**Hydrogen multirotor drone for long inspection flights**

**Who and why**
- Inspection and survey crews lose half the day to battery changes. They want a utility multirotor that runs on hydrogen fuel cells and fits in a van.
- We build to order for single customers, about 50 a year. Payloads differ with each order.

**Payload**
- 3 kg under the belly, up to 350 mm high, clear of the ground.
- Fixing: M4 on a 75 mm square. Socket: five-pole M12 with 48 V and CAN.

**Flight**
- Below 25 kg at take-off with full payload, to stay in its aviation class.
- At least 45 minutes of hover with full payload.
- Full thrust at least 1.7 times take-off weight, for gusts.
- If hydrogen fails or leaks: gas shut off, and 1.5 minutes of powered flight to land.
- If one motor fails: it must still hold itself up and level.
- A parachute pack for 30 kg, as insurers ask.

**Fuel**
- Our gas supplier's exchange cylinder: 9 litres, 350 bar, 174 mm across, 541 mm long, 3.3 kg, neck M18 × 1.5.
- Changed in the field without tools on the aircraft.

**Transport**
- Packed, with propellers on: at most 1.2 × 1.2 m and 1.0 m high.
- One person readies it in five minutes, without tools.

**Environment**
- Showers, dust, 0 to 40 °C.

**Cost**
- Selling price about €40,000.
- At most €10,000 of tooling for the whole aircraft, recovered on the first 50.

**Making**
- We assemble, wire and flight-test in house. Regional subcontractors do composites, castings, machining, mouldings, sheet work, printing, circuit boards and coatings.

# The design

**What 25 kg and 45 minutes leave open**

At the class limit the rotors must lift 245 N. Taking 3 kg of payload from 25 kg leaves 22 kg for the aircraft. I set myself 19 kg empty, because leads and paint always grow.

Rotor count comes first. Four rotors are lighter and simpler, but with one stopped a quadcopter can't hold itself level. Eight need two more arms in the same van space. With six, if one stops, its opposite can idle and the other four carry the weight. Neighbours turn in opposite senses, so those four still balance in torque, though yaw control has to be given up.

Propeller size follows from the stacks. With 28-inch propellers, six rotors at 41 N need 6 × 265 W = 1.6 kW of ideal power. With a figure of merit of 0.63, 85% for motor and drive, and the cooling fans, that is about 3.1 kW. Two stacks of 1.8 kW give 3.6 kW. Propellers of 24 inches would take all of that. Motors on a radius of 840 mm stand 840 mm apart, which leaves 128 mm between blade tips.

**Folding with the thrust, not against it**

Spread, the aircraft is about 2.4 m across, so the arms must fold with their blades on. Folding upward would put the hinge pin above the tube. Thrust would then try to open the joint, and the packed height would pass 1 m. I fold downward, with the pin 22 mm below the tube's axis. Thrust now presses the end faces together at the top.

At full thrust each motor pulls 82 N, 517 mm from the pin: 42 N m. Over some 42 mm between pin and upper contact that makes 1.0 kN. The 5 mm pin in double shear sees 1,000 / (2 × 19.6) = 26 MPa. The latch carries none of it.

A threaded collar would also close the joint, but six fine threads in a dusty field are slow. I use an over-centre lever and link, 7° past dead centre. Since thrust unloads the link, a spring catch locks the lever. Lever and link stay attached and hold the hanging arm as a stay. An O-ring between the faces keeps out rain.

The arm tube is 40 × 1 mm carbon. Where it leaves the sleeve, 82 N × 476 mm over a section modulus of 1,165 mm³ gives 34 MPa. A 6061 tube would weigh about 50 g more per arm. Carbon needs insulating from aluminium fittings, so the tube has an outer ply of glass, and epoxy seals its ends and screws from rain. It also needs backing at every cross hole: all of them lie inside the bonds with sleeve and pod, and their screws are only pegs.

I draw two arms hanging and four spread, on a stand 234.5 mm high, because a hanging blade left upright reaches below the skids. On flat ground the blades are first turned 8 to 16° off level, which also lets neighbours pass.

**A frame around a cylinder**

The cylinder is the largest object, so it lies along the keel, with one stack on each side. A single large stack would sit off balance or force the cylinder up. Two folded 2 mm bulkheads, 236 mm apart, hold the stacks between them and the cylinder in lined openings.

Above lies the arm frame. Each arm has a 38 × 1 mm spar in two clamps, at radii of 106 and 200 mm, between a deck and a top ring of 1.5 mm plate. At the outer clamp the moment is 82 × 0.64 = 52 N m. Through the bolt holes that is 56 MPa; even tripled at a hole's edge it stays below the roughly 240 MPa yield of 6061-T6. A notch in the spar meets a key on the deck, which clocks the hinge.

The shell carries no arm load. It stands 1 mm clear of the spars, so printing scatter can't twist an arm.

Legs are 25 × 0.8 mm 7075 tube, splayed 17°. My landing case is three times the weight on one skid, about 380 N per leg. With sideways drag at a friction of 0.5, that is 380 × (sin 17° + 0.5 × cos 17°) × 0.44 m = 129 N m at the socket. Over 357 mm³ it makes 361 MPa, below the roughly 500 MPa yield of 7075-T6. A rail between the bulkheads carries both legs of a side, and posts on its ends take their moment up the sheet.

**Tooling decides the skin**

Carbon laminate is the lightest skin. But the painted shells have eleven shapes, and at roughly €1,500 a mould they would use up the tooling limit alone. So they are powder-printed PA12, mostly 1.5 mm thick, with their bosses and flanges printed in. Plates are cut by laser and tubes sawn, with no dedicated tools but drilling jigs. Milling from the solid is left to the hinge parts, leg rails and sockets.

The roof is the exception. At about 630 × 440 mm it is larger than the usual powder printer takes, and printing would put seams above the electronics, so it is one drawn ASA sheet over a single tool. It overlaps an upstand on the tub, with a foam gasket.

**Air, gas and current**

Each stack sheds about 1.8 kW of heat. With 0.05 m³/s that warms the air by about 30 K. Air enters through the belly, out of the rain, passes a filter and the cells, and leaves by two 92 mm fans in the flank. The same ducts draw air through the converters and thin the purged hydrogen.

Cylinder valve and supply valve shut without power. A leak sensor sits under the roof, and vents let gas out at the top. Two converters and a 12-cell battery feed a 48 V bus. Each arm outlet has its own fuse. The arm leads run inside spar, hinge and tube, with 40 mm of slack for the fold.

Motors, drives, fans, stacks, valves, propellers and parachute are bought. At hover a motor gives 1.5 N m against 1.8 rated, and at full thrust 1.5 × 82 / 42 = 2.9, which is all of their 2.9 peak. The 1.7 times weight asked takes 71 N each, or about 2.5 N m.

**Putting it together and getting back in**

Stacks, rails and ducts go between the bulkheads, then deck, clamps, boards and ring. The shell closes round them, spars slide in from outside, and legs and arms follow. Propellers come last. The battery leaves through a roof hatch, and the belly pan comes off with four screws, after the payload plate with four more. For the cylinder, two catches free the nose cap and two knurled nuts free the yoke.

**Check against the brief**

- Take-off below 25 kg: **missed**. Summed by piece, with leads, paint and gas, I estimate 22.5 kg empty, well over my 19 kg, so 25.5 kg with 3 kg of payload. With up to 2.4 kg of payload it stays in the class. This is the price of printed shells and aluminium spars. Aluminium arm tubes would add 6 × 50 g = 0.3 kg, and a battery of 3.0 Ah instead of 2.5 Ah about 0.12 kg. About 0.5 kg more must go before release: laminate at half the weight saves about 0.45 kg of the body's 0.6 m² × 1.5 kg/m² = 0.9 kg of printed skin, and carbon spars, about 6 × 28 g lighter before they are reinforced at bolts and notch, must bring the rest. Whether they do, reinforcements included, and with the moulds and the roof tool inside the tooling limit, has to be worked out. Neither of these savings is in the model yet: it still has aluminium spars and printed shells.
- Payload fixing and socket: met, M4 nuts on a 75 mm square and a five-pole M12 with 48 V and CAN. Room below: met, 430 mm under the screw heads for a payload of 350 mm.
- Hover of 45 minutes: met by calculation, at 25.5 kg. 0.21 kg of hydrogen × 33.3 kWh/kg × 0.48 gives 3.4 kWh; less a tenth for purging and residue, at 3.2 kW, that is 57 minutes.
- Thrust: met by calculation, 6 × 82 / 250 = 2.0 against 1.7, with the battery's help. As the motors are then at their peak, a thrust stand must confirm it.
- Flight without hydrogen, 1.5 minutes: not shown. A full battery gives 111 × 0.8 / 3,100 × 60 = 1.7 minutes. But in flight the converters charge it only to 49.2 V, about 90%, which leaves 111 × 0.7 / 3,100 × 60 = 1.5, and less after a gust. The pack must grow to 3.0 Ah or more, and its 0.12 kg comes on top of the 0.5 kg that must go. Pod walls of 1.5 mm instead of 2 mm, not yet in the model either, would win back about 0.1 kg of it, and the carbon spars must bring the rest. The shut-off on a leak is to be tested.
- One motor out: to be tested. Four rotors need 63 N each of their 82 N. That takes about 2.2 N m, above the motors' rated 1.8, so it is for landing only.
- Parachute: fitted, rated 30 kg; its release and the pull on its two eyes are to be tested.
- Packed size: met, about 1.07 × 1.03 × 0.83 m within 1.2 × 1.2 × 1.0 m.
- Five-minute set-up and cylinder change: to be tested. The change is tool-free only if each cylinder carries its own regulator, which closes the only opening and so must be screwed in before filling. We supply one for every cylinder in a crew's exchange and count them in the price. Fitting and filling have still to be settled with the gas supplier.
- Showers, dust, 0 to 40 °C: to be tested. At 40 °C the exhaust reaches about 70 °C. That is near the usual limit of air-cooled stacks, so the maker's figure is needed, and stronger fans if it is lower.
- Price and tooling: not costed; both must be added up from quotes before release. Printing, laser cutting, sawn tube and the single roof tool serve them.

Two weak spots remain. The landing gear has no damper, so it suits ordinary landings and will bend under the parachute. Whether the bent legs still keep cylinder and regulator off the ground has to be worked out and drop-tested. And the arm's bending frequency must be measured against the rotor's 47 turns a second at hover.

design.py (build123d, millimetres) builds the pieces and their assembly, and ends with product, the parts list, where each made piece names the folder of its shop programs. Its other words: bodies: what moves as one, the first standing still; joins: how the copies of a body hold; joints: a tree, each at 0 in the pose drawn; stops: copies that meet at the end of a range; loops: pins that close a linkage; cables: drawn only; order: each copy with the way it comes from, and how far; show: about six seconds of the product at work; stands: false if it is held, hung or bolted down; mounted: what a wall, door or bench holds; limbs: a latch, tab or flap that bends as part of its piece; carries: the load of its use; yearly: how many are made in a year; spec: the ratings, loads, sizes and flows of such a product; drives: what moves each axis; tools: tool points with their payload; balances: it walks, flies, swims or balances. Part 1 of 4:

FILE: design.py
"""Hydrogen fuel-cell hexacopter with arms that fold down. The nose is at -X; two arms hang folded."""

import functools
import math
from bisect import bisect
from itertools import accumulate

from build123d import *


# ---- Layout: heights count from under the skids
PLINTH = 234.5
AZIMUTHS = (30, 90, 150, 210, 270, 330)
FOLD = 91  # a hanging arm leans a little inward, and hangs in its latch as in a stay
FOLDED = (True, False, False, False, False, True)
CLOCKWISE = (True, False) * 3
PARKED = (12, 81, 114, 101, 117, 0)  # each blade's angle from its arm
ARM_Z, JOINT_R, MOTOR_R = 662, 328, 840
MOTOR_X = MOTOR_R - JOINT_R

# ---- Fuselage: height, then three corners of a quarter's plan (flank, crease, nose)
WALL, BELLY, RIM, FLANK_Y = 1.5, 443, 687, 232
HULL = [
    (BELLY, 118, 138, 158, 112, 244, 54),
    (446, 120, 148, 160, 131, 263, 68),
    (451, 121, 164, 162, 145, 272, 76),
    (460, 123, 194, 163, 155, 280, 82),
    (467, 124, 217, 164, 159, 285, 85),
    (473, 125, 228, 164, 161, 289, 87),
    (486, 125, FLANK_Y, 165, 164, 296, 90),
    (535, 125, FLANK_Y, 166, 169, 313, 96),
    (585, 125, FLANK_Y, 166, 171, 323, 100),
    (640, 125, FLANK_Y, 166, 171, 327, 100),
    (660, 125, FLANK_Y, 166, 170, 326, 98),
    (676, 123, 229, 164, 167, 322, 95),
    (RIM, 119, 222, 161, 162, 316, 91),
    (693, 115, 214, 158, 157, 310, 88),
]
ROOF_SHEET, ROOF_TOP, ROOF_TRIM, ROOF_GAP = 1.5, 708, 0.8, 0.2
ROOF = [*HULL[-3:], (701, 108, 194, 153, 143, 296, 81), (ROOF_TOP, 98, 140, 145, 118, 268, 72)]
SPLIT_X, SPLIT_Y, FLANGE = 162, 150, 2.4  # the tub is printed in sections, which are bonded at flanges
PAN_X, PAN_Y, PAN_GAP, PAN_SCREW_Y, PAN_FLANGE_Z = 121, 178, 0.3, 106, 462  # the belly pan unscrews, and filter and stacks come out below it
SPLIT_WINDOW = [(112, 453), (146, 468), (160, 490), (164, 560), (164, 668), (146, 700)]
COAMING_TOP, COAMING_T, LEDGE_T, RIM_SCREW_ROW = 691.5, 2.2, 2.2, 7  # the tub's rim goes on upward under the roof, which overlaps it
GASKET, GASKET_GAP = (3, 2), 1.4  # foam tape under roof and hatch: wide, thick, and squeezed
RIM_WASHER = (8, 1, 0.8)  # rubber under the roof's two end screws: across, thick, and squeezed
NOSE_SEAM = [(-335, 664), (-300, 637), (-265, 611), (-237, 584), (-227, 556), (-233, 528), (-247, 498), (-256, 468), (-262, 435)]
NOSE_WINDOW, SEAM_GAP = (224, 186, 78), 0.4  # wide, high, corner
STUB_D, STUB_FLARE = 43, [(0, 0), (-24, 0), (-33, 1), (-43, 5), (-52, 12), (-60, 21), (-76, 32)]  # from its end: how much it swells
STUB_FOOT = 14  # a side stub swells no further than this, so that its foot ends in a land 1 mm high and not in a feather edge
STUB_PLAY, STUB_SCREW_WAY = 1, 7.7  # the printed hull doesn't place the spars: it stands clear of spar, hinge and screws, and soft sealant closes the gap
FAN_X, FAN_Z, FAN, FAN_DEEP, FAN_HOLES = 50, 552, 92, 38, 82.5
GRILLE_R, GRILLE_FLAT, GRILLE_HUB, GRILLE_BAR = 46, 43, 24, 4.5
SLOT_XS, SLOT_Y, SLOT = (-60, -20, 20, 60), 102, (24, 40)
KEEL_SLOT_XS, KEEL_SLOT_Y = (-90, -54, 54, 90), 26  # more intakes above the payload plate
DRAIN_XS, PORT_X, DRAIN_Y, DRAIN_D = (-108, 24), -25, 166, 9
PEG_AT, PEG_D = (-227, 124, 556), 6  # pegs that place the nose cap
PEG_HOLE, PEG_SLOT = 6.6, 9  # one stands in a round hole, the other in a slot that takes up the scatter of their distance
OUTLET_AT, AERIAL_AT, AERIAL = (133, 79), (-128, 79), (6, 26)  # under the belly: the payload's capped socket, and the radio's aerial
CATCH_AT, CATCH_TURN = (-228, 144.5, 556), 24.3  # on the cheek, across the nose's seam
ANTENNA_Y, ANTENNA_Z, ANTENNA = 234, 692, (20, 60)
HOOD_X, HOOD, RADAR = -162, (128, 120, 51), (20, 100, 34)
HOOD_SCREWS = (84, 98)
DRUM_D, DRUM_Z, DRUM_SEAM, DRUM_TOP = 162, 757, 794, 828
BASE_D, BASE_FOOT_R, BASE_SCREW_R, CAN_SCREW_R = 124, 66, 96, 54  # the base's screws stand outside the drum, where a driver reaches them
LID_BEAD, LID_HOOK, LID_RETURN, LID_LIP, LID_FINGER, LID_NOTCH = 0.8, 11, 30, 4, (16, 1.3, 16), (26, 9)  # six fingers, and a notch for thumb and bridle
VENT_AT, FORE_VENT_AT, VENT_D = (212, -36), (-120, 92), 16  # on the battery's hatch, and a second one on the roof
BAY_DOOR, CURB_W, CURB_H, DOOR_LAP, DOOR_SCREWS = [(110, 62), (226, 62), (265, 40)], 3.6, 5.6, 11, [(135, 69), (214, 69)]  # the hatch over the battery
DAM_R, DAM_W, DAM_H = 24, 20, 5.5  # a bead that keeps rain from the parachute lead's hole
WELL_D, WELL_DEEP, WELL_PLAY = 95, 30, 1  # the drum's floor sinks into the base, and takes the parachute's ejector
DRUM_HOLE_Y, WEEP = 40, (8, 1.5)  # lead and rain leave the drum's floor outside that bead, and the rain runs off by a notch in the base's foot
LEAD_HOLE_D, RADAR_HOLE, BUTTON_HOLE, RELIEF_HOLE, SNIFFER_AT = 10, (-182, 0), (84, -116, 12), (-238, 63, 14), (76, -34)

# ---- Frame
PLATE, CLAMP_H, CLAMP_W, CLAMP_T, CLAMP_GAP, CLAMP_SCREWS = 1.5, 45, 54, 6, 1, 47
CLAMP_RS, CLAMP_BORE, CLAMP_LEAD, TENON, SLOT_PLAY = (106, 200), 38.15, 0.8, (6, 1.2), 0.3
EYE_Z, EYE_W, EYE_D, BOOT_D, BOOT_GRIP = 718, 14, 7, 18, 0.6  # the two side spars' inner clamps rise through the roof as eyes for the parachute's bridle
DECK_Z, RING_Z = ARM_Z - CLAMP_H / 2, ARM_Z + CLAMP_H / 2  # the faces that bear on the clamps
DECK_EDGE = [(31, 208), (36, 182), (114, 182), (140, 146), (166, 130), (195, 80)]
DECK_NOSE, DECK_TAIL = [(206, 44), (243, 28)], [(234, 52), (264, 38)]
RING_BORE, RING_R, FINGER_R = 84, 116, 206  # open over the power board's plugs
POST_R, POST_D, POST_H, POST_AZIMUTHS = 176, 7.1, 22, (30, 150, 210, 330)
SPAR_D, SPAR_WALL, SPAR_START, KEY_D = 38, 1, 98, 4.2  # a notch in the spar's end meets a key on the deck, which stops and clocks it
BULKHEAD_X, BULKHEAD_T, BULKHEAD_BEND, BULKHEAD_LEG, BULKHEAD_Y = 118, 2, 2, 17, 216
BULKHEAD_SCREW_X, DECK_SCREW_YS, TOP_FLANGE, KEEL_FLANGE, PAN_TAB, KEEL_NUT_D = 129, (60, 135), (50, 146), 56, 20, 5.4
PAYLOAD, PAYLOAD_Y, PAYLOAD_SQUARE, DAMPER_D, DAMPER_H, DAMPER_HOLE = (284, 116, 2), 44, 75, 14, 4, 11
DAMPER_BORE, DAMPER_L, DAMPER_WAY = 8, 10.7, 9  # the dampers' sleeves pass through the belly pan and seat on the bulkheads' flanges
PAYLOAD_SLOT, PAYLOAD_SLOT_X, PAYLOAD_SLOT_PITCH, PAYLOAD_SLOT_ROWS = (56, 6), 80, 18, 5
PAYLOAD_BREAK = 0.3  # chamfer on rim and slots, on both faces

# ---- Gas and power
TANK_D, TANK_Z, TANK_NECK, TANK_TAIL, TANK_DOME = 174, 548, -245, 296, 62
CRADLE_T, CRADLE_W, CRADLE_TOP, CRADLE_EAR = 4, 16, 626, (91, 46)
FOAM_TAPE, FOAM_GAP, CRADLE_GAP = 3, 2, 2.7  # foam tape: free, squeezed round the battery, and barely squeezed round the cylinder, which slides on its PTFE face
ROD_Y, ROD_D, ROD_END, ROD_STUD, TAIL_SEAT_X = 101, 8, -246, 13, 276  # the yoke's nuts seat on the rods' ends, well ahead of the nose rib
ROD_RELIEF = (3.7, 2)  # DIN 76 undercut behind the M5 thread: across and wide
YOKE_TOUCH, YOKE_X, YOKE_R, YOKE_BOSS = -210, -222, 77, 14
YOKE_PAD, YOKE_SQUEEZE = (10, 8), 2.5  # sponge on the cylinder's dome, which presses it into the tail with 120 N however tight the nuts are
STACK, STACK_Y = (2 * BULKHEAD_X, 66, 148), 143
STACK_SCREWS, STACK_PORT_X, STACK_POLES, STACK_PLUG, STACK_BLOCK = (42, 124), 98, (0, 18), -50, (14, 16, 6)
EQUALISER_T, FILTER, FILTER_RISE, FILTER_LIP = 0.8, (216, 252, 6), 3, 2
DUCT_WALL, DUCT_SCREW_Y, DUCT_SCREW_RISE, CHIMNEY = 1.2, 184.5, 22, (61, 13)
VALVE_AT, VALVE_SCREWS = (-100, 590), 24
BATTERY, BATTERY_X, CAGE_WALL, CAGE_SCREWS, CAGE_FOOT = (138, 70, 42), 191, 2, (70, 86), 12
FUSE, FUSE_SPOT, FUSE_SCREWS, FUSE_POST = (52, 22, 22), (26, -9), (60, -7), 5
PACK_PLUG, PACK_PLUG_X, PACK_POLES = (46, 30, 14), -43, 18
HOSE_WAY, LEAD_WAY, LEAD_WAY_D, LEAD_RING = (STACK_Y, 467), (88, 620), 12, (63, 86)
BAY, BAY_WINDOW, EAR = (72, 142), (52, 40), 9  # four bays on the deck, between the side spars and the others
CONVERTER, CONVERTER_FINS, CONVERTER_BLOCK = (68, 62, 34), (20, 2, 14), (20, 30, 11)
PILOT_X, PILOT, PILOT_FEET, RADIO, UNIT_FOOT = -196, (84, 46, 24), (68, 32), (60, 44, 18), 4
POWER_R, POWER_POST_R, POWER_T = 60, 56, 2  # the power board has twelve sides, and one faces each spar
CONTROL_BOARD, CONTROL_HOLES = (68, 66), (60, 58)
BOARD_T, STANDOFF_H, LAMP_PLUG = 1.6, 8, (-17, -9)
CONVERTER_AZIMUTHS, BUS_PLUG_R, XT90_PITCH = (60, 240), 36, 10.9
POWER_PLUGS = {"plus": (32, -4), "minus": (50, 5), "pilot": (-36, 0), "pilot spare": (-28, 0), "radio": (-18, 31), "control": (18, -31), "payload": (16, 21), "gauge": (0, -22)}
CONTROL_PLUGS = {"feed": (-28, 15), "valve": (-28, 2), "cylinder": (-28, -10), "stack 1": (-20, -11), "stack 2": (-13, -11), "button": (6, -27), "leak": (-5, -27)}
PILOT_DAMPER, ELBOW_REACH, INLET_MOUTH, OUTLET_MOUTH = 8, 14, 11, 9

# ---- Fold: X runs out along the arm from the sleeve's face
RING_D, RING_L, SPIGOT_L, ROOT_BORE, SLEEVE_L, SLEEVE_FLOOR, SLEEVE_WAY = 45, 17, 32, 30, 36, 3, 30
PIVOT, PIVOT_D, KNUCKLE_R, KNUCKLE_W, EAR_W, SIDE_PLAY = (-5, -22), 5, 5, 20, 30, 0.1
LEVER_PIN, PIN_SPAN, PIN_D, LUG_R, LUG_W, SHOULDER = (-5, 30.5), 15, 4, 4.5, 12, 20.5
LEVER_L, LEVER_TIP, LEVER_WALL, LEVER_BACK, LEVER_WAIST, KNEE_BOSS, PAST_CENTRE = 51.5, 18, 2, 1.5, 1.5, 5, 7
TOGGLE_T, TOGGLE_W, RIDGE, RIDGE_BEVEL = 4, 8, 22.6, 3.4
BUFFER, BUFFER_STEM = (8, 6), 3  # under the lever's tip: across and high
STUD_Z, STUD_D, STUD_H = 1, 4, 1.5  # on the lever's cheek, for the safety catch
LEAF_T, LEAF_W, LEAF_FOOT, LEAF_GAP, LEAF_BEND, LEAF_TOP, LEAF_TAB, LEAF_FLARE, LEAF_OPEN = 0.5, 9, 3.5, 0.3, 2, 38, 6, 35, 7  # the safety catch
FACE_GAP, EAR_GAP, BOND_GAP, DOWEL_HOLE = 0.1, 0.2, 0.15, 3.98
SEAL, SEAL_GROOVE = (33, 1.5), (33.4, 2, 1.1)  # O-ring between the faces, squeezed by a fifth: bore, width and depth of its groove
STUB_SCREW_XS, SLEEVE_SCREW_XS, SCREW_ROWS = (-25, -41), (13, 28), (45, 180, 315)
LEVER_W = LUG_W + 2 * SIDE_PLAY + 2 * LEVER_WALL
PIN_RUN, PIN_RISE = (PIN_SPAN * f(math.radians(PAST_CENTRE)) for f in (math.cos, math.sin))
TOGGLE_PIN = (LEVER_PIN[0] + PIN_RUN, LEVER_PIN[1] + PIN_RISE)  # the shut lever lies level, and the sleeve's pin above it
TOGGLE_L = math.hypot(LEVER_L - PIN_RUN, PIN_RISE)
LEVER_WEB = LUG_R + PIN_RISE  # shut, the web lies on the sleeve's lugs

# ---- Arm and pod: along the arm from the motor's axis, half width, bottom, top, fullness above and below, widest line
TUBE_D, TUBE_WALL, POD_START, POD_SPIGOT = 40, 1, -155, 36
POD_SCREW_XS, POD_INSERT_R = (-10, -26), 18.6  # two screws on top clock the pod and hold it beside the bond
POD_R, POD_TOP, POD_FLOOR, POD_WALL = 49, 33, -9, 2
POD = [
    (POD_START, 20, -20, 20, 2, 2, 0),
    (-130, 20.5, -20, 20.5, 2, 2.1, 0.5),
    (-100, 23, -20, 22.5, 2.1, 2.3, 4),
    (-72, 29.5, -23, 28, 2.6, 2.2, 13),
    (-46, 38.5, -29, 33.5, 3.4, 1.8, 22),
    (-22, 46, -34, 35, 4, 1.6, 26),
]
POD_BOWL = (-36, 35, 4, 1.5, 27)  # the round end under the motor
POD_RAMP = (-144, -74)
SEAT_D, SEAT_T, SEAT_SCREW_R = 82, 3, 35
HATCH, HATCH_RISE = [(-68, 17), (-14, 29), (4, 28), (26, 17), (50, 17)], 7  # it wraps up the nose to this height
HATCH_SCREWS, NOSE_SCREW = [(-11, 23.5), (-11, -23.5)], (35, 0, 1)
LAMP_X, LAMP, LAMP_BOARD, LAMP_SCREWS, LAMP_RISE = -11, 30, (46, 30), 38, 6
POD_DRAIN_X = -98
ESC_X, ESC, ESC_PAD, ESC_SCREWS = -41, (44, 28, 11), (14, 26, 7), (-27, 9)
MOTOR_D, MOTOR_H, MOTOR_BELL, MOTOR_HOLES = 83, 28, (3, 21), 36
PHASE_HOLE, PHASE_BORE = (-22, 20.5, 11), 8  # for three leads of 3 mm, and their plugs one by one

# ---- Propeller 28 x 9.2 inch: radius, leading edge, trailing edge, thickness, blade angle, rise
PROP_HUB_D, PROP_HUB_T, PROP_PILOT, PROP_HOLES, PROP_EDGE = 32, 4.4, 10, 23, 0.8
BLADE = [
    (0, 18, -18, 3.8, 0, 0),
    (22, 18, -18, 3.8, 0, 0),
    (50, 22, -24, 4.4, 15, 1.5),
    (80, 28, -36, 4.4, 21, 3),
    (110, 29, -39, 4.3, 19.5, 3.5),
    (170, 26, -33, 4, 13, 4),
    (235, 21, -25, 3.2, 9, 4),
    (300, 15, -18, 2.4, 7, 4.5),
    (338, 10, -15, 1.9, 6.5, 6),
    (356, -7, -15, 1.3, 6, 11),
]
PROP_PLATE = (31, 2)

# ---- Landing gear: a leg's own Z runs up from the skid's axis
SKID_Y, SKID_D, SKID_L, FOAM_D, FOAM_L, FOAM_GROOVES = 360, 18, 590, 30, 170, 7
GRIP = 0.6  # by which sleeves are smaller than the skid, and plugs larger than its bore
LEG_X, LEG_D, LEG_SPLAY, LEG_START = 92, 25, 17, 12
LEG_WALL, SKID_WALL = 0.8, 1
SLOPE = 474  # from the skid to the flank's underside, which is square to the leg
SOCKET_D, SOCKET_L, SOCKET_FLOOR, PAD_W, PAD_T, PAD_IN, LIP_T, LIP_H = 31, 36, 3, 52, 5, -28, 4, 31
SOCKET_SCREWS = [(x, y) for x in (-22, 22) for y in (-4, -22.5)]
SOCKET_BOLT, SOCKET_GROOVES, GROOVE_W, GROOVE_DEEP = -28, (-14, -20, -26), 2.5, 1.5
LEG_SEAT, RAIL, RAIL_H, RAIL_SCREW_YS = 3, (-38, 1), 14, (-13, -32)
STAY_T, STAY_SCREW, STAY_R = 8, (-2, 44), 6  # a post on each end of the rail takes the leg's moment up the bulkhead
TEE_D, TEE_L, TEE_H, TEE_SCREW, TEE_EARS = 26, 60, 54, (19.5, 38), 10

BOTTOM = (Align.CENTER, Align.CENTER, Align.MIN)
TOP = (Align.CENTER, Align.CENTER, Align.MAX)


def polar(radius, degrees):
    return radius * math.cos(math.radians(degrees)), radius * math.sin(math.radians(degrees))


def corners(wide, deep):
    return [(x * wide / 2, y * deep / 2) for x in (-1, 1) for y in (-1, 1)]


def both_sides(half):
    """A closed outline from its half at +Y."""
    return [*half, *((x, -y) for x, y in reversed(half))]


def all_round(quarter):
    """A closed outline from its quarter, which is given from the +Y axis toward the +X axis."""
    return both_sides([*((-x, y) for x, y in reversed(quarter)), *quarter])


def rounded(points, radius):
    """A polygon with one radius at all corners, or a list with one for each."""
    radii = radius if isinstance(radius, list) else [radius] * len(points)
    if sum(a[0] * b[1] - b[0] * a[1] for a, b in zip(points, points[1:] + points[:1])) < 0:
        points, radii = points[::-1], radii[::-1]
    with BuildSketch() as outline:
        Polygon(*points, align=None)
        for point, r in zip(points, radii):
            if r:
                fillet(outline.vertices().sort_by_distance((*point, 0))[0], r)
    return outline.sketch


def even(rows, count):
    """Rows at even steps, on curves that pass through the given ones and never overshoot them."""
    steps = [math.hypot(b[0] - a[0], max(abs(v - u) for u, v in zip(a[1:], b[1:]))) for a, b in zip(rows, rows[1:])]
    rates = [[(v - u) / h for u, v in zip(a, b)] for a, b, h in zip(rows, rows[1:], steps)]
    slopes = [rates[0], *([2 * p * q / (p + q) if p * q > 0 else 0 for p, q in zip(a, b)] for a, b in zip(rates, rates[1:])), rates[-1]]
    out = []
    for i in range(count):
        s, k = i * sum(steps) / (count - 1), 0
        while k < len(steps) - 1 and s > steps[k]:
            s, k = s - steps[k], k + 1
        t, h = s / steps[k], steps[k]
        out.append([(1 + 2 * t) * (1 - t) ** 2 * a + t * (1 - t) ** 2 * h * p + t * t * (3 - 2 * t) * b + t * t * (t - 1) * h * q
                    for a, b, p, q in zip(rows[k], rows[k + 1], slopes[k], slopes[k + 1])])
    return out


# ---- Places
STAND = Pos(0, 0, PLINTH)
ROOTS = [Rot(0, 0, a) * Pos(JOINT_R, 0, ARM_Z) for a in AZIMUTHS]
HANGING = Pos(PIVOT[0], 0, PIVOT[1]) * Rot(0, FOLD, 0) * Pos(-PIVOT[0], 0, -PIVOT[1])
ARMS = [root * HANGING if down else root for root, down in zip(ROOTS, FOLDED)]
PODS = [arm * Pos(MOTOR_X, 0, 0) for arm in ARMS]
MOTORS = [pod * Pos(0, 0, POD_TOP) for pod in PODS]
ROTORS = [motor * Rot(0, 0, a) for motor, a in zip(MOTORS, PARKED)]
SIDES = [Rot(0, 0, 0), Rot(0, 0, 180)]  # the far side (+Y) or the tail, then the near side or the nose
SKID = Pos(0, SKID_Y, FOAM_D / 2) * Rot(LEG_SPLAY, 0, 0)
LEGS = [side * SKID * Pos(x, 0, 0) for side in SIDES for x in (-LEG_X, LEG_X)]
SOCKETS = [leg * Pos(0, 0, SLOPE) for leg in LEGS]
FANS = [side * Pos(x, FLANK_Y - WALL, FAN_Z) * Rot(-90, 0, 0) for side in SIDES for x in (-FAN_X, FAN_X)]
CATCHES = [Location(Plane((CATCH_AT[0], s * CATCH_AT[1], CATCH_AT[2]), (*polar(1, s * CATCH_TURN), 0), (*polar(1, s * (90 + CATCH_TURN)), 0))) for s in (1, -1)]
STUB_ROWS = [Pos(x, 0, 0) * Rot(a, 0, 0) for a in SCREW_ROWS for x in STUB_SCREW_XS]
SLEEVE_ROWS = [Pos(x, 0, 0) * Rot(a, 0, 0) for a in SCREW_ROWS for x in SLEEVE_SCREW_XS]
POD_ROWS = [Pos(POD_START + x, 0, 0) for x in POD_SCREW_XS]
CLAMPS = [Rot(0, 0, a) * Pos(r, 0, 0) for a in AZIMUTHS for r in CLAMP_RS]
CLAMP_HOLES = [tuple((clamp * Pos(0, s * CLAMP_SCREWS / 2, 0)).position)[:2] for clamp in CLAMPS for s in (-1, 0, 1)]
BRIDLED = [k * len(CLAMP_RS) for k, a in enumerate(AZIMUTHS) if a % 180 == 90]  # which of the clamps have an eye
EYES = [CLAMPS[k] * Pos(0, -CLAMP_SCREWS / 4, 0) for k in BRIDLED]
SPAR_KEYS = [polar(SPAR_START, a) for a in AZIMUTHS]
BASE_POSTS = [polar(BASE_SCREW_R, a) for a in (60, 120, 240, 300)]
ROOF_POSTS = [polar(POST_R, a) for a in POST_AZIMUTHS]
DECK_SCREWS = [point for y in DECK_SCREW_YS for point in corners(2 * BULKHEAD_SCREW_X, 2 * y)]
PAYLOAD_SCREWS = corners(2 * BULKHEAD_SCREW_X, 2 * PAYLOAD_Y)
PAN_SCREWS = corners(2 * BULKHEAD_SCREW_X, 2 * PAN_SCREW_Y)


def bay(x, y):
    """The bay in one quarter of the deck; its X points to the flank."""
    return Pos(x * BAY[0], y * BAY[1], DECK_Z) * Rot(0, 0, 90 * y)


CONVERTER_BAYS, CONTROLLER_BAY, RADIO_BAY = [bay(1, 1), bay(-1, -1)], bay(1, -1), bay(-1, 1)


def spot(place, x=0, y=0, z=0):
    """A point of a placed piece, in the frame that it is placed in."""
    return list((place * Pos(x, y, z)).position)


def way(place, x=0, y=0, z=0):
    return list(Vector(spot(place, x, y, z)) - place.position)


# ---- Fuselage
def plan(z, x1, y1, x2, y2, x3, y3):
    """The hull's outline at one height: straight flank, cheek and nose, blended at the three corners."""
    points = [Vector(x, y, z) for x, y in all_round([(x1, y1), (x2, y2), (x3, y3)])]
    shares = {"nose": 0.46, "cheek at nose": 0.4, "cheek at crease": 0.22, "side at crease": 0.55, "side at flank": 0.22, "flank": 0.06}
    quarter = [(shares["nose"], shares["cheek at nose"]), (shares["cheek at crease"], shares["side at crease"]), (shares["side at flank"], shares["flank"])]
    cuts = (quarter + [pair[::-1] for pair in reversed(quarter)]) * 2
    blends = [(p + (points[k - 1] - p) * cuts[k][0], p, p + (points[(k + 1) % 12] - p) * cuts[k][1]) for k, p in enumerate(points)]
    return Wire([edge for k, blend in enumerate(blends) for edge in (Edge.make_line(blends[k - 1][2], blend[0]), Edge.make_bezier(*blend))])


def inset(rows, wall):
    """The same rows, one wall thickness further in, measured square to the sloping surface."""
    out = []
    for k, row in enumerate(rows):
        below, above = rows[:2] if k < 2 else (rows[k - 1], rows[min(k + 1, len(rows) - 1)])
        line = [Vector(0, row[2]), *(Vector(row[i], row[i + 1]) for i in (1, 3, 5)), Vector(row[5], 0)]
        normals = [Vector(a.Y - b.Y, b.X - a.X).normalized() for a, b in zip(line, line[1:])]
        moved = [row[0]]
        for i, m, n in zip((1, 3, 5), normals, normals[1:]):
            lean = Vector(above[i] - below[i], above[i + 1] - below[i + 1]) / (above[0] - below[0])
            p, q = (wall * math.hypot(1, lean.dot(normal)) for normal in (m, n))
            cross = m.X * n.Y - m.Y * n.X
            moved += [row[i] - (p * n.Y - q * m.Y) / cross, row[i + 1] - (q * m.X - p * n.X) / cross]
        out.append(moved)
    return out


@functools.cache
def hull(wall=0):
    rows = even(HULL, 26)
    return Solid.make_loft([plan(*row) for row in (inset(rows, wall) if wall else rows)])


@functools.cache
def crown(wall=0):
    """The roof's outer shape, with its top at Z = 0."""
    rows = [[z - ROOF_TOP, *rest] for z, *rest in even(ROOF, 12)]
    return Solid.make_loft([plan(*row) for row in (inset(rows, wall) if wall else rows)])


@functools.cache
def collar(wall):
    """The roof's shape near the rim, one wall further in, where it stands on the tub."""
    return Solid.make_loft([plan(*row) for row in inset(even(ROOF, 12), wall)[:5]])


def stub(azimuth, hollow=False):
    """The sleeve round a spar, or the room in it: level on top, and swelling into the hull below and at its sides."""
    stretch, rows = 1.45 if azimuth % 180 == 90 else 1, even(STUB_FLARE, 12)
    with BuildPart() as sleeve:
        for x, swell in rows[2:-1] if hollow else rows:
            with BuildSketch(Plane.YZ.offset(-RING_L + min(x * stretch, -STUB_PLAY) - hollow * WALL)):
                with Locations((0, -swell)):
                    Circle(STUB_D / 2 + swell - hollow * (WALL + 0.4))
        loft()
    return ROOTS[AZIMUTHS.index(azimuth)] * sleeve.part


def slab(x0, x1, y0=-400, y1=400, z0=BELLY - 10, z1=COAMING_TOP):
    return Solid.make_box(x1 - x0, y1 - y0, z1 - z0, Plane((x0, y0, z0)))


def nose_side(shift):
    """All that lies ahead of the nose cap's seam, moved aft by shift."""
    with BuildPart() as ahead:
        with BuildSketch(Plane.XZ):
            with BuildLine():
                seam = Spline(*((x + shift, z) for x, z in NOSE_SEAM))
                Polyline(seam @ 1, (-400, NOSE_SEAM[-1][1]), (-400, NOSE_SEAM[0][1]), seam @ 0)
            make_face()
        extrude(amount=200, both=True)
    return ahead.part


@functools.cache
def room():
    """The inside of the tub, less the flanges at its seams and the coaming under the roof."""
    with BuildPart() as ribs:
        add([slab(x - FLANGE, x + FLANGE, z1=RIM + 20) for x in (-SPLIT_X, SPLIT_X)])
        window = [(y, z) for z, y in both_sides([(z, y) for y, z in SPLIT_WINDOW])]
        extrude(Plane.YZ * rounded(window, 0), 200, both=True, mode=Mode.SUBTRACT)
        add([slab(4 - PAN_X, PAN_X - 4, y - FLANGE, y + FLANGE, z1=PAN_FLANGE_Z) for y in (-PAN_Y, PAN_Y)])
    with BuildPart() as coaming:
        add(slab(-400, 400, z0=RIM - ROOF_GAP - LEDGE_T, z1=RIM + 8))
        add(collar(ROOF_SHEET + GASKET_GAP + COAMING_T), mode=Mode.SUBTRACT)
    with BuildPart() as nose_rib:
        add(nose_side(FLANGE + SEAM_GAP))
        add(nose_side(-FLANGE - SEAM_GAP), mode=Mode.SUBTRACT)
        with BuildSketch(Plane.YZ):
            with Locations((0, TANK_Z)):
                RectangleRounded(*NOSE_WINDOW)
        extrude(amount=-400, mode=Mode.SUBTRACT)
    with BuildPart() as inside:
        add(hull(WALL))
        split(bisect_by=Plane.XY.offset(BELLY + WALL))
        add(ribs.part, mode=Mode.SUBTRACT)
        add(nose_rib.part, mode=Mode.SUBTRACT)
        add(coaming.part, mode=Mode.SUBTRACT)
    return inside.part


@functools.cache
def rebate():
    """The step round the rim, in which the roof and its gasket lie."""
    with BuildPart() as step:
        add(slab(-400, 400, z0=RIM - ROOF_GAP, z1=RIM + 8))
        add(collar(ROOF_SHEET + GASKET_GAP), mode=Mode.SUBTRACT)
    return step.part


def for_spars(shape, azimuths):
    """Bores a piece for its spars, and for the heads of the hinge screws."""
    roots = [ROOTS[AZIMUTHS.index(a)] for a in azimuths]
    with BuildPart() as bored:
        add(shape)
        with Locations(*(root * Rot(0, -90, 0) for root in roots)):
            Cylinder(SPAR_D / 2 + STUB_PLAY, 130, align=BOTTOM, mode=Mode.SUBTRACT)
        with Locations(*(root * row for root in roots for row in STUB_ROWS)):
            Cylinder(STUB_SCREW_WAY / 2, STUB_D / 2 + 8, align=BOTTOM, mode=Mode.SUBTRACT)
    return bored.part


def tub_section(zone, azimuths=()):
    """The wall of the tub inside zone, with its stubs."""
    with BuildPart() as shell:
        add(hull())
        for azimuth in azimuths:
            add(stub(azimuth))
        add(zone, mode=Mode.INTERSECT)
        add(room(), mode=Mode.SUBTRACT)
        add(rebate(), mode=Mode.SUBTRACT)
        for azimuth in azimuths:
            add(stub(azimuth, hollow=True), mode=Mode.SUBTRACT)
    return for_spars(shell.part, azimuths) if azimuths else shell.part


def pan_zone(gap=0):
    """What belongs to the belly pan: the keel from seam to seam, and a wing under each stack."""
    with BuildPart() as zone:
        add([slab(gap - x, x - gap, gap - y, y - gap, z1=TANK_Z) for x, y in ((SPLIT_X, SPLIT_Y), (PAN_X, PAN_Y))])
    return zone.part


def grille():
    """Six windows round a six-sided hub."""
    with BuildSketch() as wheel:
        Circle(GRILLE_R)
        Rectangle(2 * GRILLE_R, 2 * GRILLE_FLAT, mode=Mode.INTERSECT)
        RegularPolygon(GRILLE_HUB, 6, mode=Mode.SUBTRACT)
        for angle in (0, 60, 120):
            Rectangle(FAN + 4, GRILLE_BAR, rotation=angle, mode=Mode.SUBTRACT)
    return wheel.sketch


ANTENNA_WAY = Pos(0, ANTENNA_Y, RIM - ROOF_GAP - 2) * Rot(90, 0, 0)


def make_flank_shell():
    sockets = SOCKETS[:2]
    with BuildPart() as shell:
        add(for_spars(tub_section(slab(-SPLIT_X, SPLIT_X, y0=SPLIT_Y)), [90]))
        add(pan_zone(), mode=Mode.SUBTRACT)
        for fan in FANS[:2]:
            extrude(fan * grille(), 6, both=True, mode=Mode.SUBTRACT)
        with Locations(*(fan * Pos(x, y) for fan in FANS[:2] for x, y in corners(FAN_HOLES, FAN_HOLES))):
            Cylinder(2.25, 12, mode=Mode.SUBTRACT)
        # Flat seats between each leg's socket and the rail
        with Locations(*(socket * Pos(0, sum(RAIL) / 2) for socket in sockets)):
            Box(PAD_W, RAIL[1] - RAIL[0], LEG_SEAT, align=BOTTOM)
        for socket in sockets:
            extrude(socket * Plane.YZ.location * socket_profile(), PAD_W / 2 + 0.3, both=True, mode=Mode.SUBTRACT)
        with Locations(*(socket * Pos(x, y) for socket in sockets for x, y in SOCKET_SCREWS)):
            Cylinder(2.25, 8, mode=Mode.SUBTRACT)
        with Locations(ANTENNA_WAY):
            Cylinder(1.6, 20, align=BOTTOM, mode=Mode.SUBTRACT)
    return shell.part


def make_side_stub():
    """Bonded on the flank, with the antenna's boss and a way for its lead."""
    with BuildPart() as sleeve:
        add(stub(90))
        with Locations((0, ANTENNA_Y, ANTENNA_Z)):
            Cylinder(ANTENNA[0] / 2, ANTENNA_Z - ARM_Z - SPAR_D / 2 + 3, align=TOP)
            Cylinder(4.1, 8, align=TOP, mode=Mode.SUBTRACT)
        add(hull(), mode=Mode.SUBTRACT)
        add(stub(90, hollow=True), mode=Mode.SUBTRACT)
        with BuildSketch(Plane.XZ):
            SlotCenterPoint((0, ANTENNA_Z), (0, ARM_Z - STUB_FOOT), STUB_D + 2 * STUB_FOOT)
        extrude(amount=-JOINT_R, mode=Mode.INTERSECT)
        with Locations(ANTENNA_WAY):
            Cylinder(1.6, 20, align=BOTTOM, mode=Mode.SUBTRACT)
    return for_spars(sleeve.part, [90])


def make_belly_pan():
    with BuildPart() as pan:
        add(tub_section(pan_zone(PAN_GAP)))
        with BuildSketch(Plane.XY.offset(BELLY - 1)):
            with Locations(*((x, s * y) for xs, y in ((SLOT_XS, SLOT_Y), (KEEL_SLOT_XS, KEEL_SLOT_Y)) for x in xs for s in (1, -1))):
                RectangleRounded(*SLOT, 2)
            with Locations(*PAN_SCREWS):
                Circle(2.25)
            with Locations(*PAYLOAD_SCREWS):
                Circle(DAMPER_WAY / 2)
            for point, d in ((OUTLET_AT, 12), (AERIAL_AT, AERIAL[0])):
                with Locations(point):
                    Circle(d / 2 + 0.15)
            # Drains under each stack, one of them with three weep holes
            with Locations(*((-s * x, s * DRAIN_Y) for x in DRAIN_XS for s in (1, -1))):
                Circle(DRAIN_D / 2)
            for s in (1, -1):
                with Locations((-s * PORT_X, s * DRAIN_Y)):
                    Circle(3.5)
                    with PolarLocations(9, 3, s * 90 - 60):
                        Circle(1.5)
        extrude(amount=PAN_FLANGE_Z - BELLY, mode=Mode.SUBTRACT)
        # A tray that holds the filter off the slots, under a lip
        floor, (long, wide, thick) = BELLY + WALL, FILTER
        for inward, z, high in ((FILTER_LIP, floor - 0.5, FILTER_RISE + 0.5), (0, floor + FILTER_RISE, thick), (FILTER_LIP, floor + FILTER_RISE + thick, 1.2)):
            with BuildSketch(Plane.XY.offset(z)):
                RectangleRounded(long + 3, wide + 3, 6.5)
                RectangleRounded(long - 2 * inward, wide - 2 * inward, 5 - inward, mode=Mode.SUBTRACT)
            extrude(amount=high)
        with Locations(*((0, y, floor + FILTER_RISE) for y in (-wide / 4, 0, wide / 4))):
            Box(long - 20, 1.5, FILTER_RISE + 0.5, align=TOP)
    return pan.part


def catch_pad(shell, x, length, holes):
    """Adds a flat for each catch or keeper, thick enough for its screws."""
    with BuildPart() as padded:
        add(shell)
        with Locations(*(catch * Pos(x, 0) for catch in CATCHES)):
            Box(length, 16, 6, align=TOP)
        with Locations(*(catch * Pos(*hole) for catch in CATCHES for hole in holes)):
            Cylinder(0.85, 16, mode=Mode.SUBTRACT)
    return padded.part


CATCH_HOLES, KEEPER_HOLES = [(-7.5, 0), (-16, 0)], [(11, 4.5), (11, -4.5)]
PEGS = [Pos(PEG_AT[0], s * PEG_AT[1], PEG_AT[2]) * Rot(0, 90, 0) for s in (1, -1)]


def rim_screw():
    """Where a screw stands square on the roof's slope at the tail."""
    below, row, above = even(ROOF, 12)[RIM_SCREW_ROW - 1:RIM_SCREW_ROW + 2]
    return Pos(row[5], 0, row[0]) * Rot(0, math.degrees(math.atan2(above[0] - below[0], below[5] - above[5])), 0)


RIM_SCREWS = [side * rim_screw() for side in SIDES]


def rim_lug():
    """Reaches in from the tub's end to hold the roof down on its gasket"""
    seat = rim_screw() * Pos(0, 0, -ROOF_SHEET - 0.1)
    x, _, z = spot(seat, z=-3.5)
    with BuildPart() as lug:
        extrude(Plane.XZ * rounded([(x, z + 2.5), (x, z - 3), (321, 675), (318, 682), (306, 690)], 0), 1.5, both=True)
        with Locations(seat):
            Cylinder(4, 7, align=TOP)
            Cylinder(2, 10, align=TOP, mode=Mode.SUBTRACT)
    return lug.part


def make_fore_shell():
    with BuildPart() as shell:
        add(tub_section(slab(-400, -SPLIT_X), [150, 210]))
        add(SIDES[1] * rim_lug())
        add(nose_side(SEAM_GAP / 2), mode=Mode.SUBTRACT)
        with BuildSketch(Plane.YZ.offset(PEG_AT[0])):
            with Locations((PEG_AT[1], PEG_AT[2])):
                Circle(PEG_HOLE / 2)
            with Locations((-PEG_AT[1], PEG_AT[2])):
                SlotOverall(PEG_SLOT, PEG_HOLE)
        extrude(amount=6, both=True, mode=Mode.SUBTRACT)
    return catch_pad(shell.part, 9, 14, KEEPER_HOLES)


def make_nose_cap():
    with BuildPart() as cap:
        add(hull())
        add(nose_side(-SEAM_GAP / 2), mode=Mode.INTERSECT)
        add(room(), mode=Mode.SUBTRACT)
        with Locations(*PEGS):
            add(turned([(0, -1.5), (PEG_D / 2, -1.5), (PEG_D / 2, 6), (1.5, 10), (0, 10)]))
    return catch_pad(cap.part, -13, 20, CATCH_HOLES)


def make_tail_shell():
    with BuildPart() as seat:  # a wall in which the cylinder's dome beds
        add(hull(WALL / 2))
        add(slab(TAIL_SEAT_X, TAIL_SEAT_X + 4, z0=TANK_Z - 72, z1=TANK_Z + 72), mode=Mode.INTERSECT)
        add(Pos(0, 0, TANK_Z) * make_cylinder(), mode=Mode.SUBTRACT)
    with BuildPart() as shell:
        add(tub_section(slab(SPLIT_X, 400), [30, 330]))
        add(seat.part)
        add(rim_lug())
    return shell.part


def make_roof_gasket():
    with BuildPart() as tape:
        add(collar(ROOF_SHEET + GASKET_GAP - GASKET[1]))
        add(slab(-400, 400, z0=COAMING_TOP - GASKET[0]), mode=Mode.INTERSECT)
        add(collar(ROOF_SHEET + GASKET_GAP), mode=Mode.SUBTRACT)
    return tape.part


HOOD_HOLES = [(HOOD_X + x, y) for x, y in corners(*HOOD_SCREWS)]
LEAD_HOLES = [RADAR_HOLE, (0, 0)]
ROOF_HOLES = [*((*p, 4.5) for p in BASE_POSTS + ROOF_POSTS), *((*p, 3.4) for p in HOOD_HOLES), *((*p, LEAD_HOLE_D) for p in LEAD_HOLES),
              *((*spot(eye)[:2], BOOT_D) for eye in EYES), (*FORE_VENT_AT, VENT_D), BUTTON_HOLE, RELIEF_HOLE]


def dam(z):
    return turned([(DAM_R - DAM_W / 2, z), (DAM_R + DAM_W / 2, z), (DAM_R + 1, z + DAM_H), (DAM_R - 1, z + DAM_H)])


def under_roof():
    with BuildPart() as inside:
        add(crown(ROOF_SHEET))
        split(bisect_by=Plane.XY.offset(-ROOF_SHEET), keep=Keep.BOTTOM)
        add(dam(-ROOF_SHEET))
    return inside.part


def roof_edge():
    """The rim is trimmed to a small upright land."""
    rim = next(row for row in HULL if row[0] == RIM)
    return Face(plan(0, *rim[1:]).offset_2d(-ROOF_TRIM))


def door_outline(grow=0):
    with BuildSketch() as outline:
        add(rounded(both_sides(BAY_DOOR), 6))
        if grow:
            offset(amount=grow)
    return outline.sketch


def make_roof():
    with BuildPart() as roof:
        add(crown())
        split(bisect_by=Plane.XY.offset(RIM - ROOF_TOP))
        extrude(roof_edge(), 30, both=True, mode=Mode.INTERSECT)
        add(dam(0))
        add(under_roof(), mode=Mode.SUBTRACT)
        for x, y, d in ROOF_HOLES:
            with Locations((x, y)):
                Cylinder(d / 2, 12, mode=Mode.SUBTRACT)
        with Locations(*(Pos(0, 0, -ROOF_TOP) * place for place in RIM_SCREWS)):
            Cylinder(2.25, 12, mode=Mode.SUBTRACT)
        extrude(door_outline(), 6, both=True, mode=Mode.SUBTRACT)
    return roof.part


DOOR_HOLES, DOOR_Z = both_sides(DOOR_SCREWS), CURB_H + GASKET_GAP


def make_hatch_curb():
    """Bonded on the roof, round the opening; its bosses set the gasket's squeeze."""
    with BuildPart() as curb:
        extrude(Plane.XY.offset(-2) * door_outline(CURB_W), CURB_H + 2)
        with Locations(*DOOR_HOLES):
            Cylinder(3.8, DOOR_Z, align=BOTTOM)
            Cylinder(2, DOOR_Z, align=BOTTOM, mode=Mode.SUBTRACT)
        extrude(door_outline(), 10, both=True, mode=Mode.SUBTRACT)
        add(crown(), mode=Mode.SUBTRACT)
    return curb.part


def make_hatch_gasket():
    with BuildPart() as tape:
        with BuildSketch():
            add(door_outline(GASKET[0]))
            add(door_outline(), mode=Mode.SUBTRACT)
        extrude(amount=GASKET[1])
    return tape.part


def make_battery_hatch():
    with BuildPart() as door:
        with BuildSketch():
            add(door_outline(DOOR_LAP))
            with Locations(*DOOR_HOLES):
                Circle(1.7, mode=Mode.SUBTRACT)
            with Locations(VENT_AT):
                Circle(VENT_D / 2, mode=Mode.SUBTRACT)
        extrude(amount=ROOF_SHEET)
    return door.part


RADAR_SCREWS = [(-HOOD[0] / 2 + RADAR[0] / 2, y) for y in (-36, 36)]
RADAR_TOP = HOOD[2] - 6


def make_hood():
    long, wide, high = HOOD
    with BuildPart() as hood:
        for inward, mode in ((0, Mode.ADD), (WALL, Mode.SUBTRACT)):
            side = [(-long / 2 + inward, 0), (long / 2 - inward, 0), (long / 2 - inward - 4, high - inward), (-long / 2 + inward, high - inward)]
            with BuildPart(mode=mode) as box:
                extrude(Plane.XZ * rounded(side, [0, 0, 20 - inward, 8 - inward]), wide / 2 - inward, both=True)
                fillet([e for e in box.edges() if abs(e.center().Y) > 1 and e.center().Z > 1], 7 - inward)
        with Locations(*corners(*HOOD_SCREWS)):
            Cylinder(4, 10, align=BOTTOM)
        with Locations(*corners(HOOD_SCREWS[0], wide - 9)):
            Box(3, 7, 10, align=BOTTOM)
        with Locations(*corners(*HOOD_SCREWS)):
            Cylinder(1.15, 10, align=BOTTOM, mode=Mode.SUBTRACT)
        with Locations((-long / 2, 0, RADAR_TOP + 0.3)):
            Box(10, RADAR[1] + 0.6, RADAR[2] + 0.6, align=TOP, mode=Mode.SUBTRACT)
        with Locations(*((x, y, RADAR_TOP) for x, y in RADAR_SCREWS)):
            Cylinder(4, high - RADAR_TOP - 1, align=BOTTOM)
            Cylinder(1.7, 10, align=BOTTOM, mode=Mode.SUBTRACT)
        with Locations(*(Pos(x, wide / 2, high - 4.5) * Rot(90, 0, 0) for x in (-20, 0, 20))):  # so that no gas gathers in it
            Cylinder(2.5, 20, mode=Mode.SUBTRACT)
    return hood.part


def turned(points, radius=0, axis=Axis.Z):
    """A body of revolution about Z from (radius, height) points, or about X from (length, radius) points."""
    with BuildPart() as body:
        revolve(Plane.XZ * rounded(points, radius), axis)
    return body.part


CAN_SCREWS = [polar(CAN_SCREW_R, a) for a in range(0, 360, 90)]


def make_drum_base():
    r, high = BASE_D / 2, DRUM_Z - ROOF_TOP
    with BuildPart() as base:
        add(turned([(r - WALL, 0), (BASE_FOOT_R, 0), (BASE_FOOT_R, 3), (r, 3), (r, high), (r - 14, high), (r - 14, high - 2), (r - WALL, high - 2)]))
        with BuildSketch():
            for x, y in BASE_POSTS:
                SlotCenterPoint((0.83 * x, 0.83 * y), (x, y), 12)
            Circle(r, mode=Mode.SUBTRACT)
        extrude(amount=3)
        with Locations(*((x, y, high) for x, y in CAN_SCREWS)):
            Cylinder(4, 10, align=TOP)
            Cylinder(1.15, 10, align=TOP, mode=Mode.SUBTRACT)
        with Locations(*BASE_POSTS):
            Cylinder(2.25, 8, mode=Mode.SUBTRACT)
        with Locations(*(Rot(0, 0, a) * Pos(r, 0, high - 5) * Rot(0, 90, 0) for a in (60, 75, 105, 120))):  # so that no gas gathers in it
            Cylinder(2.5, 8, mode=Mode.SUBTRACT)
        with Locations((0, r)):
            Box(WEEP[0], 10, WEEP[1], align=BOTTOM, mode=Mode.SUBTRACT)
    return base.part


BEAD_R, BEAD_RAMP = DRUM_D / 2 - WALL - LID_BEAD, LID_BEAD / math.tan(math.radians(LID_RETURN))


def make_drum():
    r, high, well = DRUM_D / 2, DRUM_SEAM - DRUM_Z, WELL_D / 2
    with BuildPart() as can:
        add(turned([(0, 0), (r, 0), (r, high), (r - WALL, high), (r - WALL, WALL), (0, WALL)], [0, 14, 0, 0, 14 - WALL, 0]))
        Cylinder(well, WELL_DEEP, align=TOP)
        with Locations((0, 0, WALL)):
            Cylinder(well - WALL, WELL_DEEP, align=TOP, mode=Mode.SUBTRACT)
        add(turned([(r - 1, high), (r - WALL, high), (BEAD_R, high - 2), (BEAD_R, high - LID_HOOK), (r - WALL, high - LID_HOOK - BEAD_RAMP), (r - 1, high - LID_HOOK - BEAD_RAMP)]))
        with BuildSketch(Plane.XZ):
            with Locations((0, high)):
                SlotOverall(LID_NOTCH[0], 2 * LID_NOTCH[1])
        extrude(amount=-DRUM_D, mode=Mode.SUBTRACT)
        with Locations(*CAN_SCREWS):
            Cylinder(1.7, 8, mode=Mode.SUBTRACT)
        with Locations((0, DRUM_HOLE_Y, -WELL_DEEP)):
            Cylinder(LEAD_HOLE_D / 2, 8, mode=Mode.SUBTRACT)
    return can.part


def make_drum_lid():
    """Its fingers press with 4 N each, and let go at 25 to 100 N, dry or greasy."""
    r, high, lip, hook = DRUM_D / 2, DRUM_TOP - DRUM_SEAM, BEAD_R - 0.2, 0.25 - LID_HOOK
    wide, thick, long = LID_FINGER
    with BuildPart() as fingers:
        add(turned([(lip, 0), (lip, hook), (lip + LID_BEAD, hook - BEAD_RAMP), (lip + LID_BEAD, hook - BEAD_RAMP - 0.8), (lip - 0.2, -long), (lip - thick, -long), (lip - thick, 0)]))
        with PolarLocations(lip, 6):
            Box(8, wide, long, align=TOP, mode=Mode.INTERSECT)
    with BuildPart() as lid:
        add(turned([(0, high), (r, high), (r, 0), (r - WALL, 0), (r - WALL, high - WALL), (0, high - WALL)], [0, 22, 0, 0, 22 - WALL, 0]))
        add(turned([(r - 1, 0), (lip, 0), (lip, -LID_LIP), (lip - thick, -LID_LIP), (lip - thick, 2), (r - 1, 5)]))
        with PolarLocations(lip, 6):
            Box(8, wide + 3, LID_LIP, align=TOP, mode=Mode.SUBTRACT)
        with Locations((0, lip)):
            Box(LID_NOTCH[0], 8, LID_LIP, align=TOP, mode=Mode.SUBTRACT)
        add(fingers.part)
    return lid.part


def make_roof_vent():
    r = VENT_D / 2 - 0.1
    with BuildPart() as vent:
        add(turned([(r - 2, -ROOF_SHEET), (r, -ROOF_SHEET), (r, 0), (r + 3, 0), (r + 3, 2), (r, 2), (r, 9), (r + 4, 9), (r + 2, 13), (0, 14), (0, 9), (r - 2, 9)]))
        with Locations((0, 0, 5.5)):
            Box(30, 6, 5, mode=Mode.SUBTRACT)
    return vent.part


# ---- Pod
def pod_section(x, half, z0, z1, above, below, mid):
    """The outline across the arm; a fullness of 2 is an ellipse, 5 is nearly square."""
    edges = []
    for high, power in ((z1 - mid, above), (z0 - mid, below)):
        turns = [k * math.pi / 400 for k in range(401)]
        fine = [Vector(x, half * math.copysign(abs(math.cos(t)) ** (2 / power), math.cos(t)), mid + high * round(math.sin(t), 12) ** (2 / power)) for t in turns]
        run = [0, *accumulate((b - a).length for a, b in zip(fine, fine[1:]))]
        spots = [(bisect(run, s := run[-1] * k / 12) - 1, s) for k in range(1, 12)]
        points = [fine[0], *(fine[i] + (fine[i + 1] - fine[i]) * ((s - run[i]) / (run[i + 1] - run[i])) for i, s in spots), fine[-1]]
        ways = [Vector(0, 0, sign * high).normalized() * (run[-1] / 12) for sign in (1, -1)]
        edges.append(Edge.make_spline(points, ways, parameters=list(range(13)), scale=False))
    return Wire(edges)


@functools.cache
def pod_body(wall=0):
    z0, z1, above, below, mid = POD_BOWL
    rows = [(x, half - wall, low + wall, high - wall, *rest) for x, half, low, high, *rest in POD]
    for angle in (0, 20, 40, 56, 68, 77, 84):
        x, half = polar(POD_R - wall, 90 - angle)
        low, high = ((1 - math.sin(math.radians(angle)) ** n) ** (1 / n) for n in (below, above))
        rows.append((x, half, mid + (z0 + wall - mid) * low, mid + (z1 - wall - mid) * high, 2 + (above - 2) * half / POD_R, 2 + (below - 2) * half / POD_R, mid))
    floor = POD_FLOOR + wall
    with BuildPart() as body:
        add(Solid.make_loft([pod_section(*row) for row in even(rows, 24)]))
        low = -TUBE_D / 2 - 1 + wall
        side = [(POD_START - 1, low), (POD_RAMP[0], low), (POD_RAMP[1], floor), (60, floor), (60, POD_TOP - wall), (POD_START - 1, POD_TOP - wall)]
        extrude(Plane.XZ * rounded(side, [0, 0, 60, 0, 0, 0]), 60, both=True, mode=Mode.INTERSECT)
    return body.part


def hatch_outline(grow=0):
    with BuildSketch() as outline:
        add(rounded(both_sides(HATCH), [4, 40, 30, 10, 1, 1, 10, 30, 40, 4]))
        if grow:
            offset(amount=grow)
    return outline.sketch


SEAT_SCREWS = [polar(SEAT_SCREW_R, a) for a in (50, 115, 245, 310)]
MOTOR_SCREWS = [polar(MOTOR_HOLES / 2, a) for a in range(45, 360, 90)]

def make_pod():
    seat, plug, ledge = POD_TOP - SEAT_T, TUBE_D / 2 - TUBE_WALL - 0.2, POD_FLOOR + POD_WALL
    with BuildPart() as lining:  # ledge and bosses for the motor seat and the hatch
        with Locations((0, 0, POD_TOP - 1)):
            Cylinder(POD_R, SEAT_T + 2, align=TOP)
        with Locations(*((x, y, seat) for x, y in SEAT_SCREWS)):
            Cylinder(4.5, 8, align=TOP)
        with Locations((NOSE_SCREW[0] - 3, 0, HATCH_RISE + 1)):
            Box(20, 6, 6, align=(Align.MIN, Align.CENTER, Align.MIN))
        with Locations(*((x, y * 1.3, ledge + 0.4) for x, y in HATCH_SCREWS)):
            Box(8, 14, 5, align=BOTTOM)
        add(pod_body(POD_WALL / 2), mode=Mode.INTERSECT)
    with BuildPart() as pod:
        add(pod_body())
        add(pod_body(POD_WALL), mode=Mode.SUBTRACT)
        extrude(Plane.XY.offset(HATCH_RISE + 0.3) * hatch_outline(0.3), -30, mode=Mode.SUBTRACT)
        add(lining.part)
        tip = POD_START - POD_SPIGOT
        add(turned([(tip, plug - 2.5), (tip, plug - 0.8), (tip + 2, plug), (POD_START + 8, plug), (POD_START + 8, plug - 1.2), (POD_START, plug - 2.5)], axis=Axis.X))
        with Locations(*(row * Pos(0, 0, plug - 1) for row in POD_ROWS)):
            Cylinder(4, 4.5, align=TOP)
        with Locations(*POD_ROWS):
            Cylinder(2, plug + 1, align=BOTTOM, mode=Mode.SUBTRACT)
        with Locations((0, 0, seat)):
            Cylinder(SEAT_D / 2 + 0.2, 10, align=BOTTOM, mode=Mode.SUBTRACT)
            Cylinder(SEAT_SCREW_R - 4.6, 8, align=TOP, mode=Mode.SUBTRACT)
            with Locations((ESC_SCREWS[0], 0)):
                Box(ESC_PAD[0] + 2, ESC_PAD[1] + 2, 8, align=TOP, mode=Mode.SUBTRACT)
            with Locations(PHASE_HOLE[:2]):
                Cylinder(PHASE_HOLE[2] / 2 + 1.2, 8, align=TOP, mode=Mode.SUBTRACT)
            with Locations(*SEAT_SCREWS):
                Cylinder(2, 8, align=TOP, mode=Mode.SUBTRACT)
        with Locations(*((x, y, ledge) for x, y in HATCH_SCREWS), (*NOSE_SCREW[:2], NOSE_SCREW[2] + POD_WALL)):
            Cylinder(3.2, 8, align=BOTTOM)
            Cylinder(0.85, 6.5, align=BOTTOM, mode=Mode.SUBTRACT)
        with Locations((POD_DRAIN_X, 0, POD_FLOOR - 4)):
            Cylinder(3.5, 14, mode=Mode.SUBTRACT)
    return pod.part


LAMP_HOLES = [(LAMP_X + x, 0) for x in (-LAMP_SCREWS / 2, LAMP_SCREWS / 2)]


def make_hatch():
    ledge = POD_FLOOR + POD_WALL
    with BuildPart() as well:
        with Locations((*NOSE_SCREW[:2], NOSE_SCREW[2] + POD_WALL)):
            Cylinder(4.4, 14, align=TOP)
        add(pod_body(POD_WALL / 2), mode=Mode.INTERSECT)
    with BuildPart() as hatch:
        add(pod_body())
        extrude(Plane.XY.offset(HATCH_RISE) * hatch_outline(), -30, mode=Mode.INTERSECT)
        add(pod_body(POD_WALL), mode=Mode.SUBTRACT)
        add(well.part)
        with Locations((LAMP_X, 0, POD_FLOOR)):
            Box(LAMP + 3, LAMP + 3, POD_WALL + 1.2, align=BOTTOM)
            Box(LAMP + 0.3, LAMP + 0.3, POD_WALL, align=BOTTOM, mode=Mode.SUBTRACT)
            Box(LAMP - 3, LAMP - 3, 10, mode=Mode.SUBTRACT)
        with Locations(*((x, y, ledge) for x, y in LAMP_HOLES)):
            Cylinder(2.8, LAMP_RISE, align=BOTTOM)
            Cylinder(0.85, LAMP_RISE, align=BOTTOM, mode=Mode.SUBTRACT)
        with Locations(*((x, y, POD_FLOOR) for x, y in HATCH_SCREWS), NOSE_SCREW):
            Cylinder(1.25, 6, mode=Mode.SUBTRACT)
        with Locations(NOSE_SCREW):
            Cylinder(2.9, 14, align=TOP, mode=Mode.SUBTRACT)
    return hatch.part


def make_lamp_window():
    with BuildPart() as window:
        with BuildSketch():
            RectangleRounded(LAMP, LAMP, 1)
        extrude(amount=POD_WALL)
    return window.part


# ---- Propeller
def blade_line(x, lead, trail, thick, angle, rise, side):
    """Points across the blade: its back (side 1), its face (-1) or its mean line (0)."""
    points = []
    for k in range(9):
        s = (1 - math.cos(math.pi * k / 8)) / 2
        y, foil = lead + (trail - lead) * s, min(max(x - PROP_HUB_D / 2, 0) / 64, 1)
        depth = math.sin(math.pi * s ** (1 - 0.3 * foil)) ** (0.6 + 0.3 * foil) if 0 < k < 8 else 0
        mean = rise + y * math.tan(math.radians(angle)) + 0.14 * foil * (lead - trail) * s * (1 - s)
        points.append(Vector(x, y, mean + side * (PROP_EDGE + (thick - PROP_EDGE) * depth) / 2))
    return points


def blade_wire(row):
    back, face = (blade_line(*row, side) for side in (1, -1))
    curves = [Edge.make_spline(points, parameters=list(range(9))) for points in (back, face)]
    return Wire([curves[0], Edge.make_line(back[-1], face[-1]), curves[1], Edge.make_line(face[0], back[0])])


BLADE_ROWS = [row for k, row in enumerate(even(BLADE, 101)) if k % 4 == 0 or k in (1, 2, 6, 94, 98, 99)]  # closer at root and tip
PROP_SCREWS = [polar(PROP_HOLES / 2, a) for a in range(45, 360, 90)]


def propeller_hub():
    r, h = PROP_HUB_D / 2, PROP_HUB_T / 2
    return turned([(0, -h), (r - 0.3, -h), (r, 0), (r - 0.3, h), (0, h)])


def make_propeller_ccw():
    with BuildPart() as prop:
        with Locations(Rot(0, 0, 0), Rot(0, 0, 180)):
            add(Solid.make_loft([blade_wire(row) for row in BLADE_ROWS]))
        add(propeller_hub())
        Cylinder(PROP_PILOT / 2, 20, mode=Mode.SUBTRACT)
        with Locations(*PROP_SCREWS):
            Cylinder(1.6, 20, mode=Mode.SUBTRACT)
    return prop.part


def make_propeller_cw():
    with BuildPart() as prop:
        mirror(make_propeller_ccw(), Plane.XZ)
    return prop.part


# ---- Landing gear
FLANK_AT_PAD = (FLANK_Y - SOCKETS[0].position.Y) / math.cos(math.radians(LEG_SPLAY))


def socket_profile():
    """The pad under the flank, and its lip, which stands up the flank's face."""
    lean, outer = math.tan(math.radians(LEG_SPLAY)), SOCKET_D / 2 + 1.5
    lip = FLANK_AT_PAD + LIP_T / math.cos(math.radians(LEG_SPLAY))
    points = [(PAD_IN, -PAD_T), (outer, -PAD_T), (outer, (outer - lip) / lean), (lip + lean * LIP_H, LIP_H), (FLANK_AT_PAD + lean * LIP_H, LIP_H), (FLANK_AT_PAD, 0), (PAD_IN, 0)]
    return rounded(points, [0, 0, 10, 2, 0, 12, 0])


def make_leg_socket():
    with BuildPart() as socket:
        extrude(Plane.YZ * socket_profile(), PAD_W / 2, both=True)
        with Locations((0, 0, -PAD_T)):
            Cylinder(SOCKET_D / 2, SOCKET_L - PAD_T, align=TOP)
        with Locations((0, 0, -SOCKET_FLOOR)):
            Cylinder(LEG_D / 2 + 0.05, SOCKET_L, align=TOP, mode=Mode.SUBTRACT)
        chamfer(socket.edges().filter_by(GeomType.CIRCLE).group_by(Axis.Z)[0], 0.4)
        with Locations(*SOCKET_SCREWS):
            Cylinder(2.25, 2 * PAD_T + 2, mode=Mode.SUBTRACT)
        with Locations(Pos(0, 0, SOCKET_BOLT) * Rot(0, 90, 0)):
            Cylinder(2.05, PAD_W, mode=Mode.SUBTRACT)
        with Locations(*((0, SOCKET_D / 2, z) for z in SOCKET_GROOVES)):
            Box(SOCKET_D, 2 * GROOVE_DEEP, GROOVE_W, mode=Mode.SUBTRACT)
    return socket.part


RAIL_HOLES = [(s * LEG_X + x, y) for s in (-1, 1) for x, y in SOCKET_SCREWS]
RAIL_TAPPED, RAIL_THROUGH = ([p for p in RAIL_HOLES if (abs(p[0]) > LEG_X) == outer] for outer in (False, True))  # the outer screws go on into the posts
RAIL_WINDOWS = [(-LEG_X, PAD_W - 20), (0, 2 * LEG_X - PAD_W - 4), (LEG_X, PAD_W - 20)]
RAIL_ENDS = [Pos(s * BULKHEAD_X, y, RAIL_H / 2) * Rot(0, 90 * s, 0) for y in RAIL_SCREW_YS for s in (1, -1)]


def rail_window(x, long):
    with BuildSketch() as window:
        with Locations((x, sum(RAIL) / 2)):
            RectangleRounded(long, RAIL[1] - RAIL[0] - 7, 5)
    return window.sketch


def make_leg_rail():
    """Spans from bulkhead to bulkhead and carries both legs of a side, so that a dragging skid doesn't bend the sheet"""
    with BuildPart() as rail:
        with Locations((0, sum(RAIL) / 2)):
            Box(2 * BULKHEAD_X, RAIL[1] - RAIL[0], RAIL_H, align=BOTTOM)
        for window in RAIL_WINDOWS:
            extrude(rail_window(*window), RAIL_H, mode=Mode.SUBTRACT)
        for points, d in ((RAIL_TAPPED, 4), (RAIL_THROUGH, 4.3)):
            with Locations(*points):
                Cylinder(d / 2, RAIL_H, align=BOTTOM, mode=Mode.SUBTRACT)
        with Locations(*RAIL_ENDS):
            Cylinder(2, 17, align=TOP, mode=Mode.SUBTRACT)
    return rail.part


POST_FEET = [Pos(y, 0) * Rot(90, 0, 0) for x, y in SOCKET_SCREWS if x > 0]
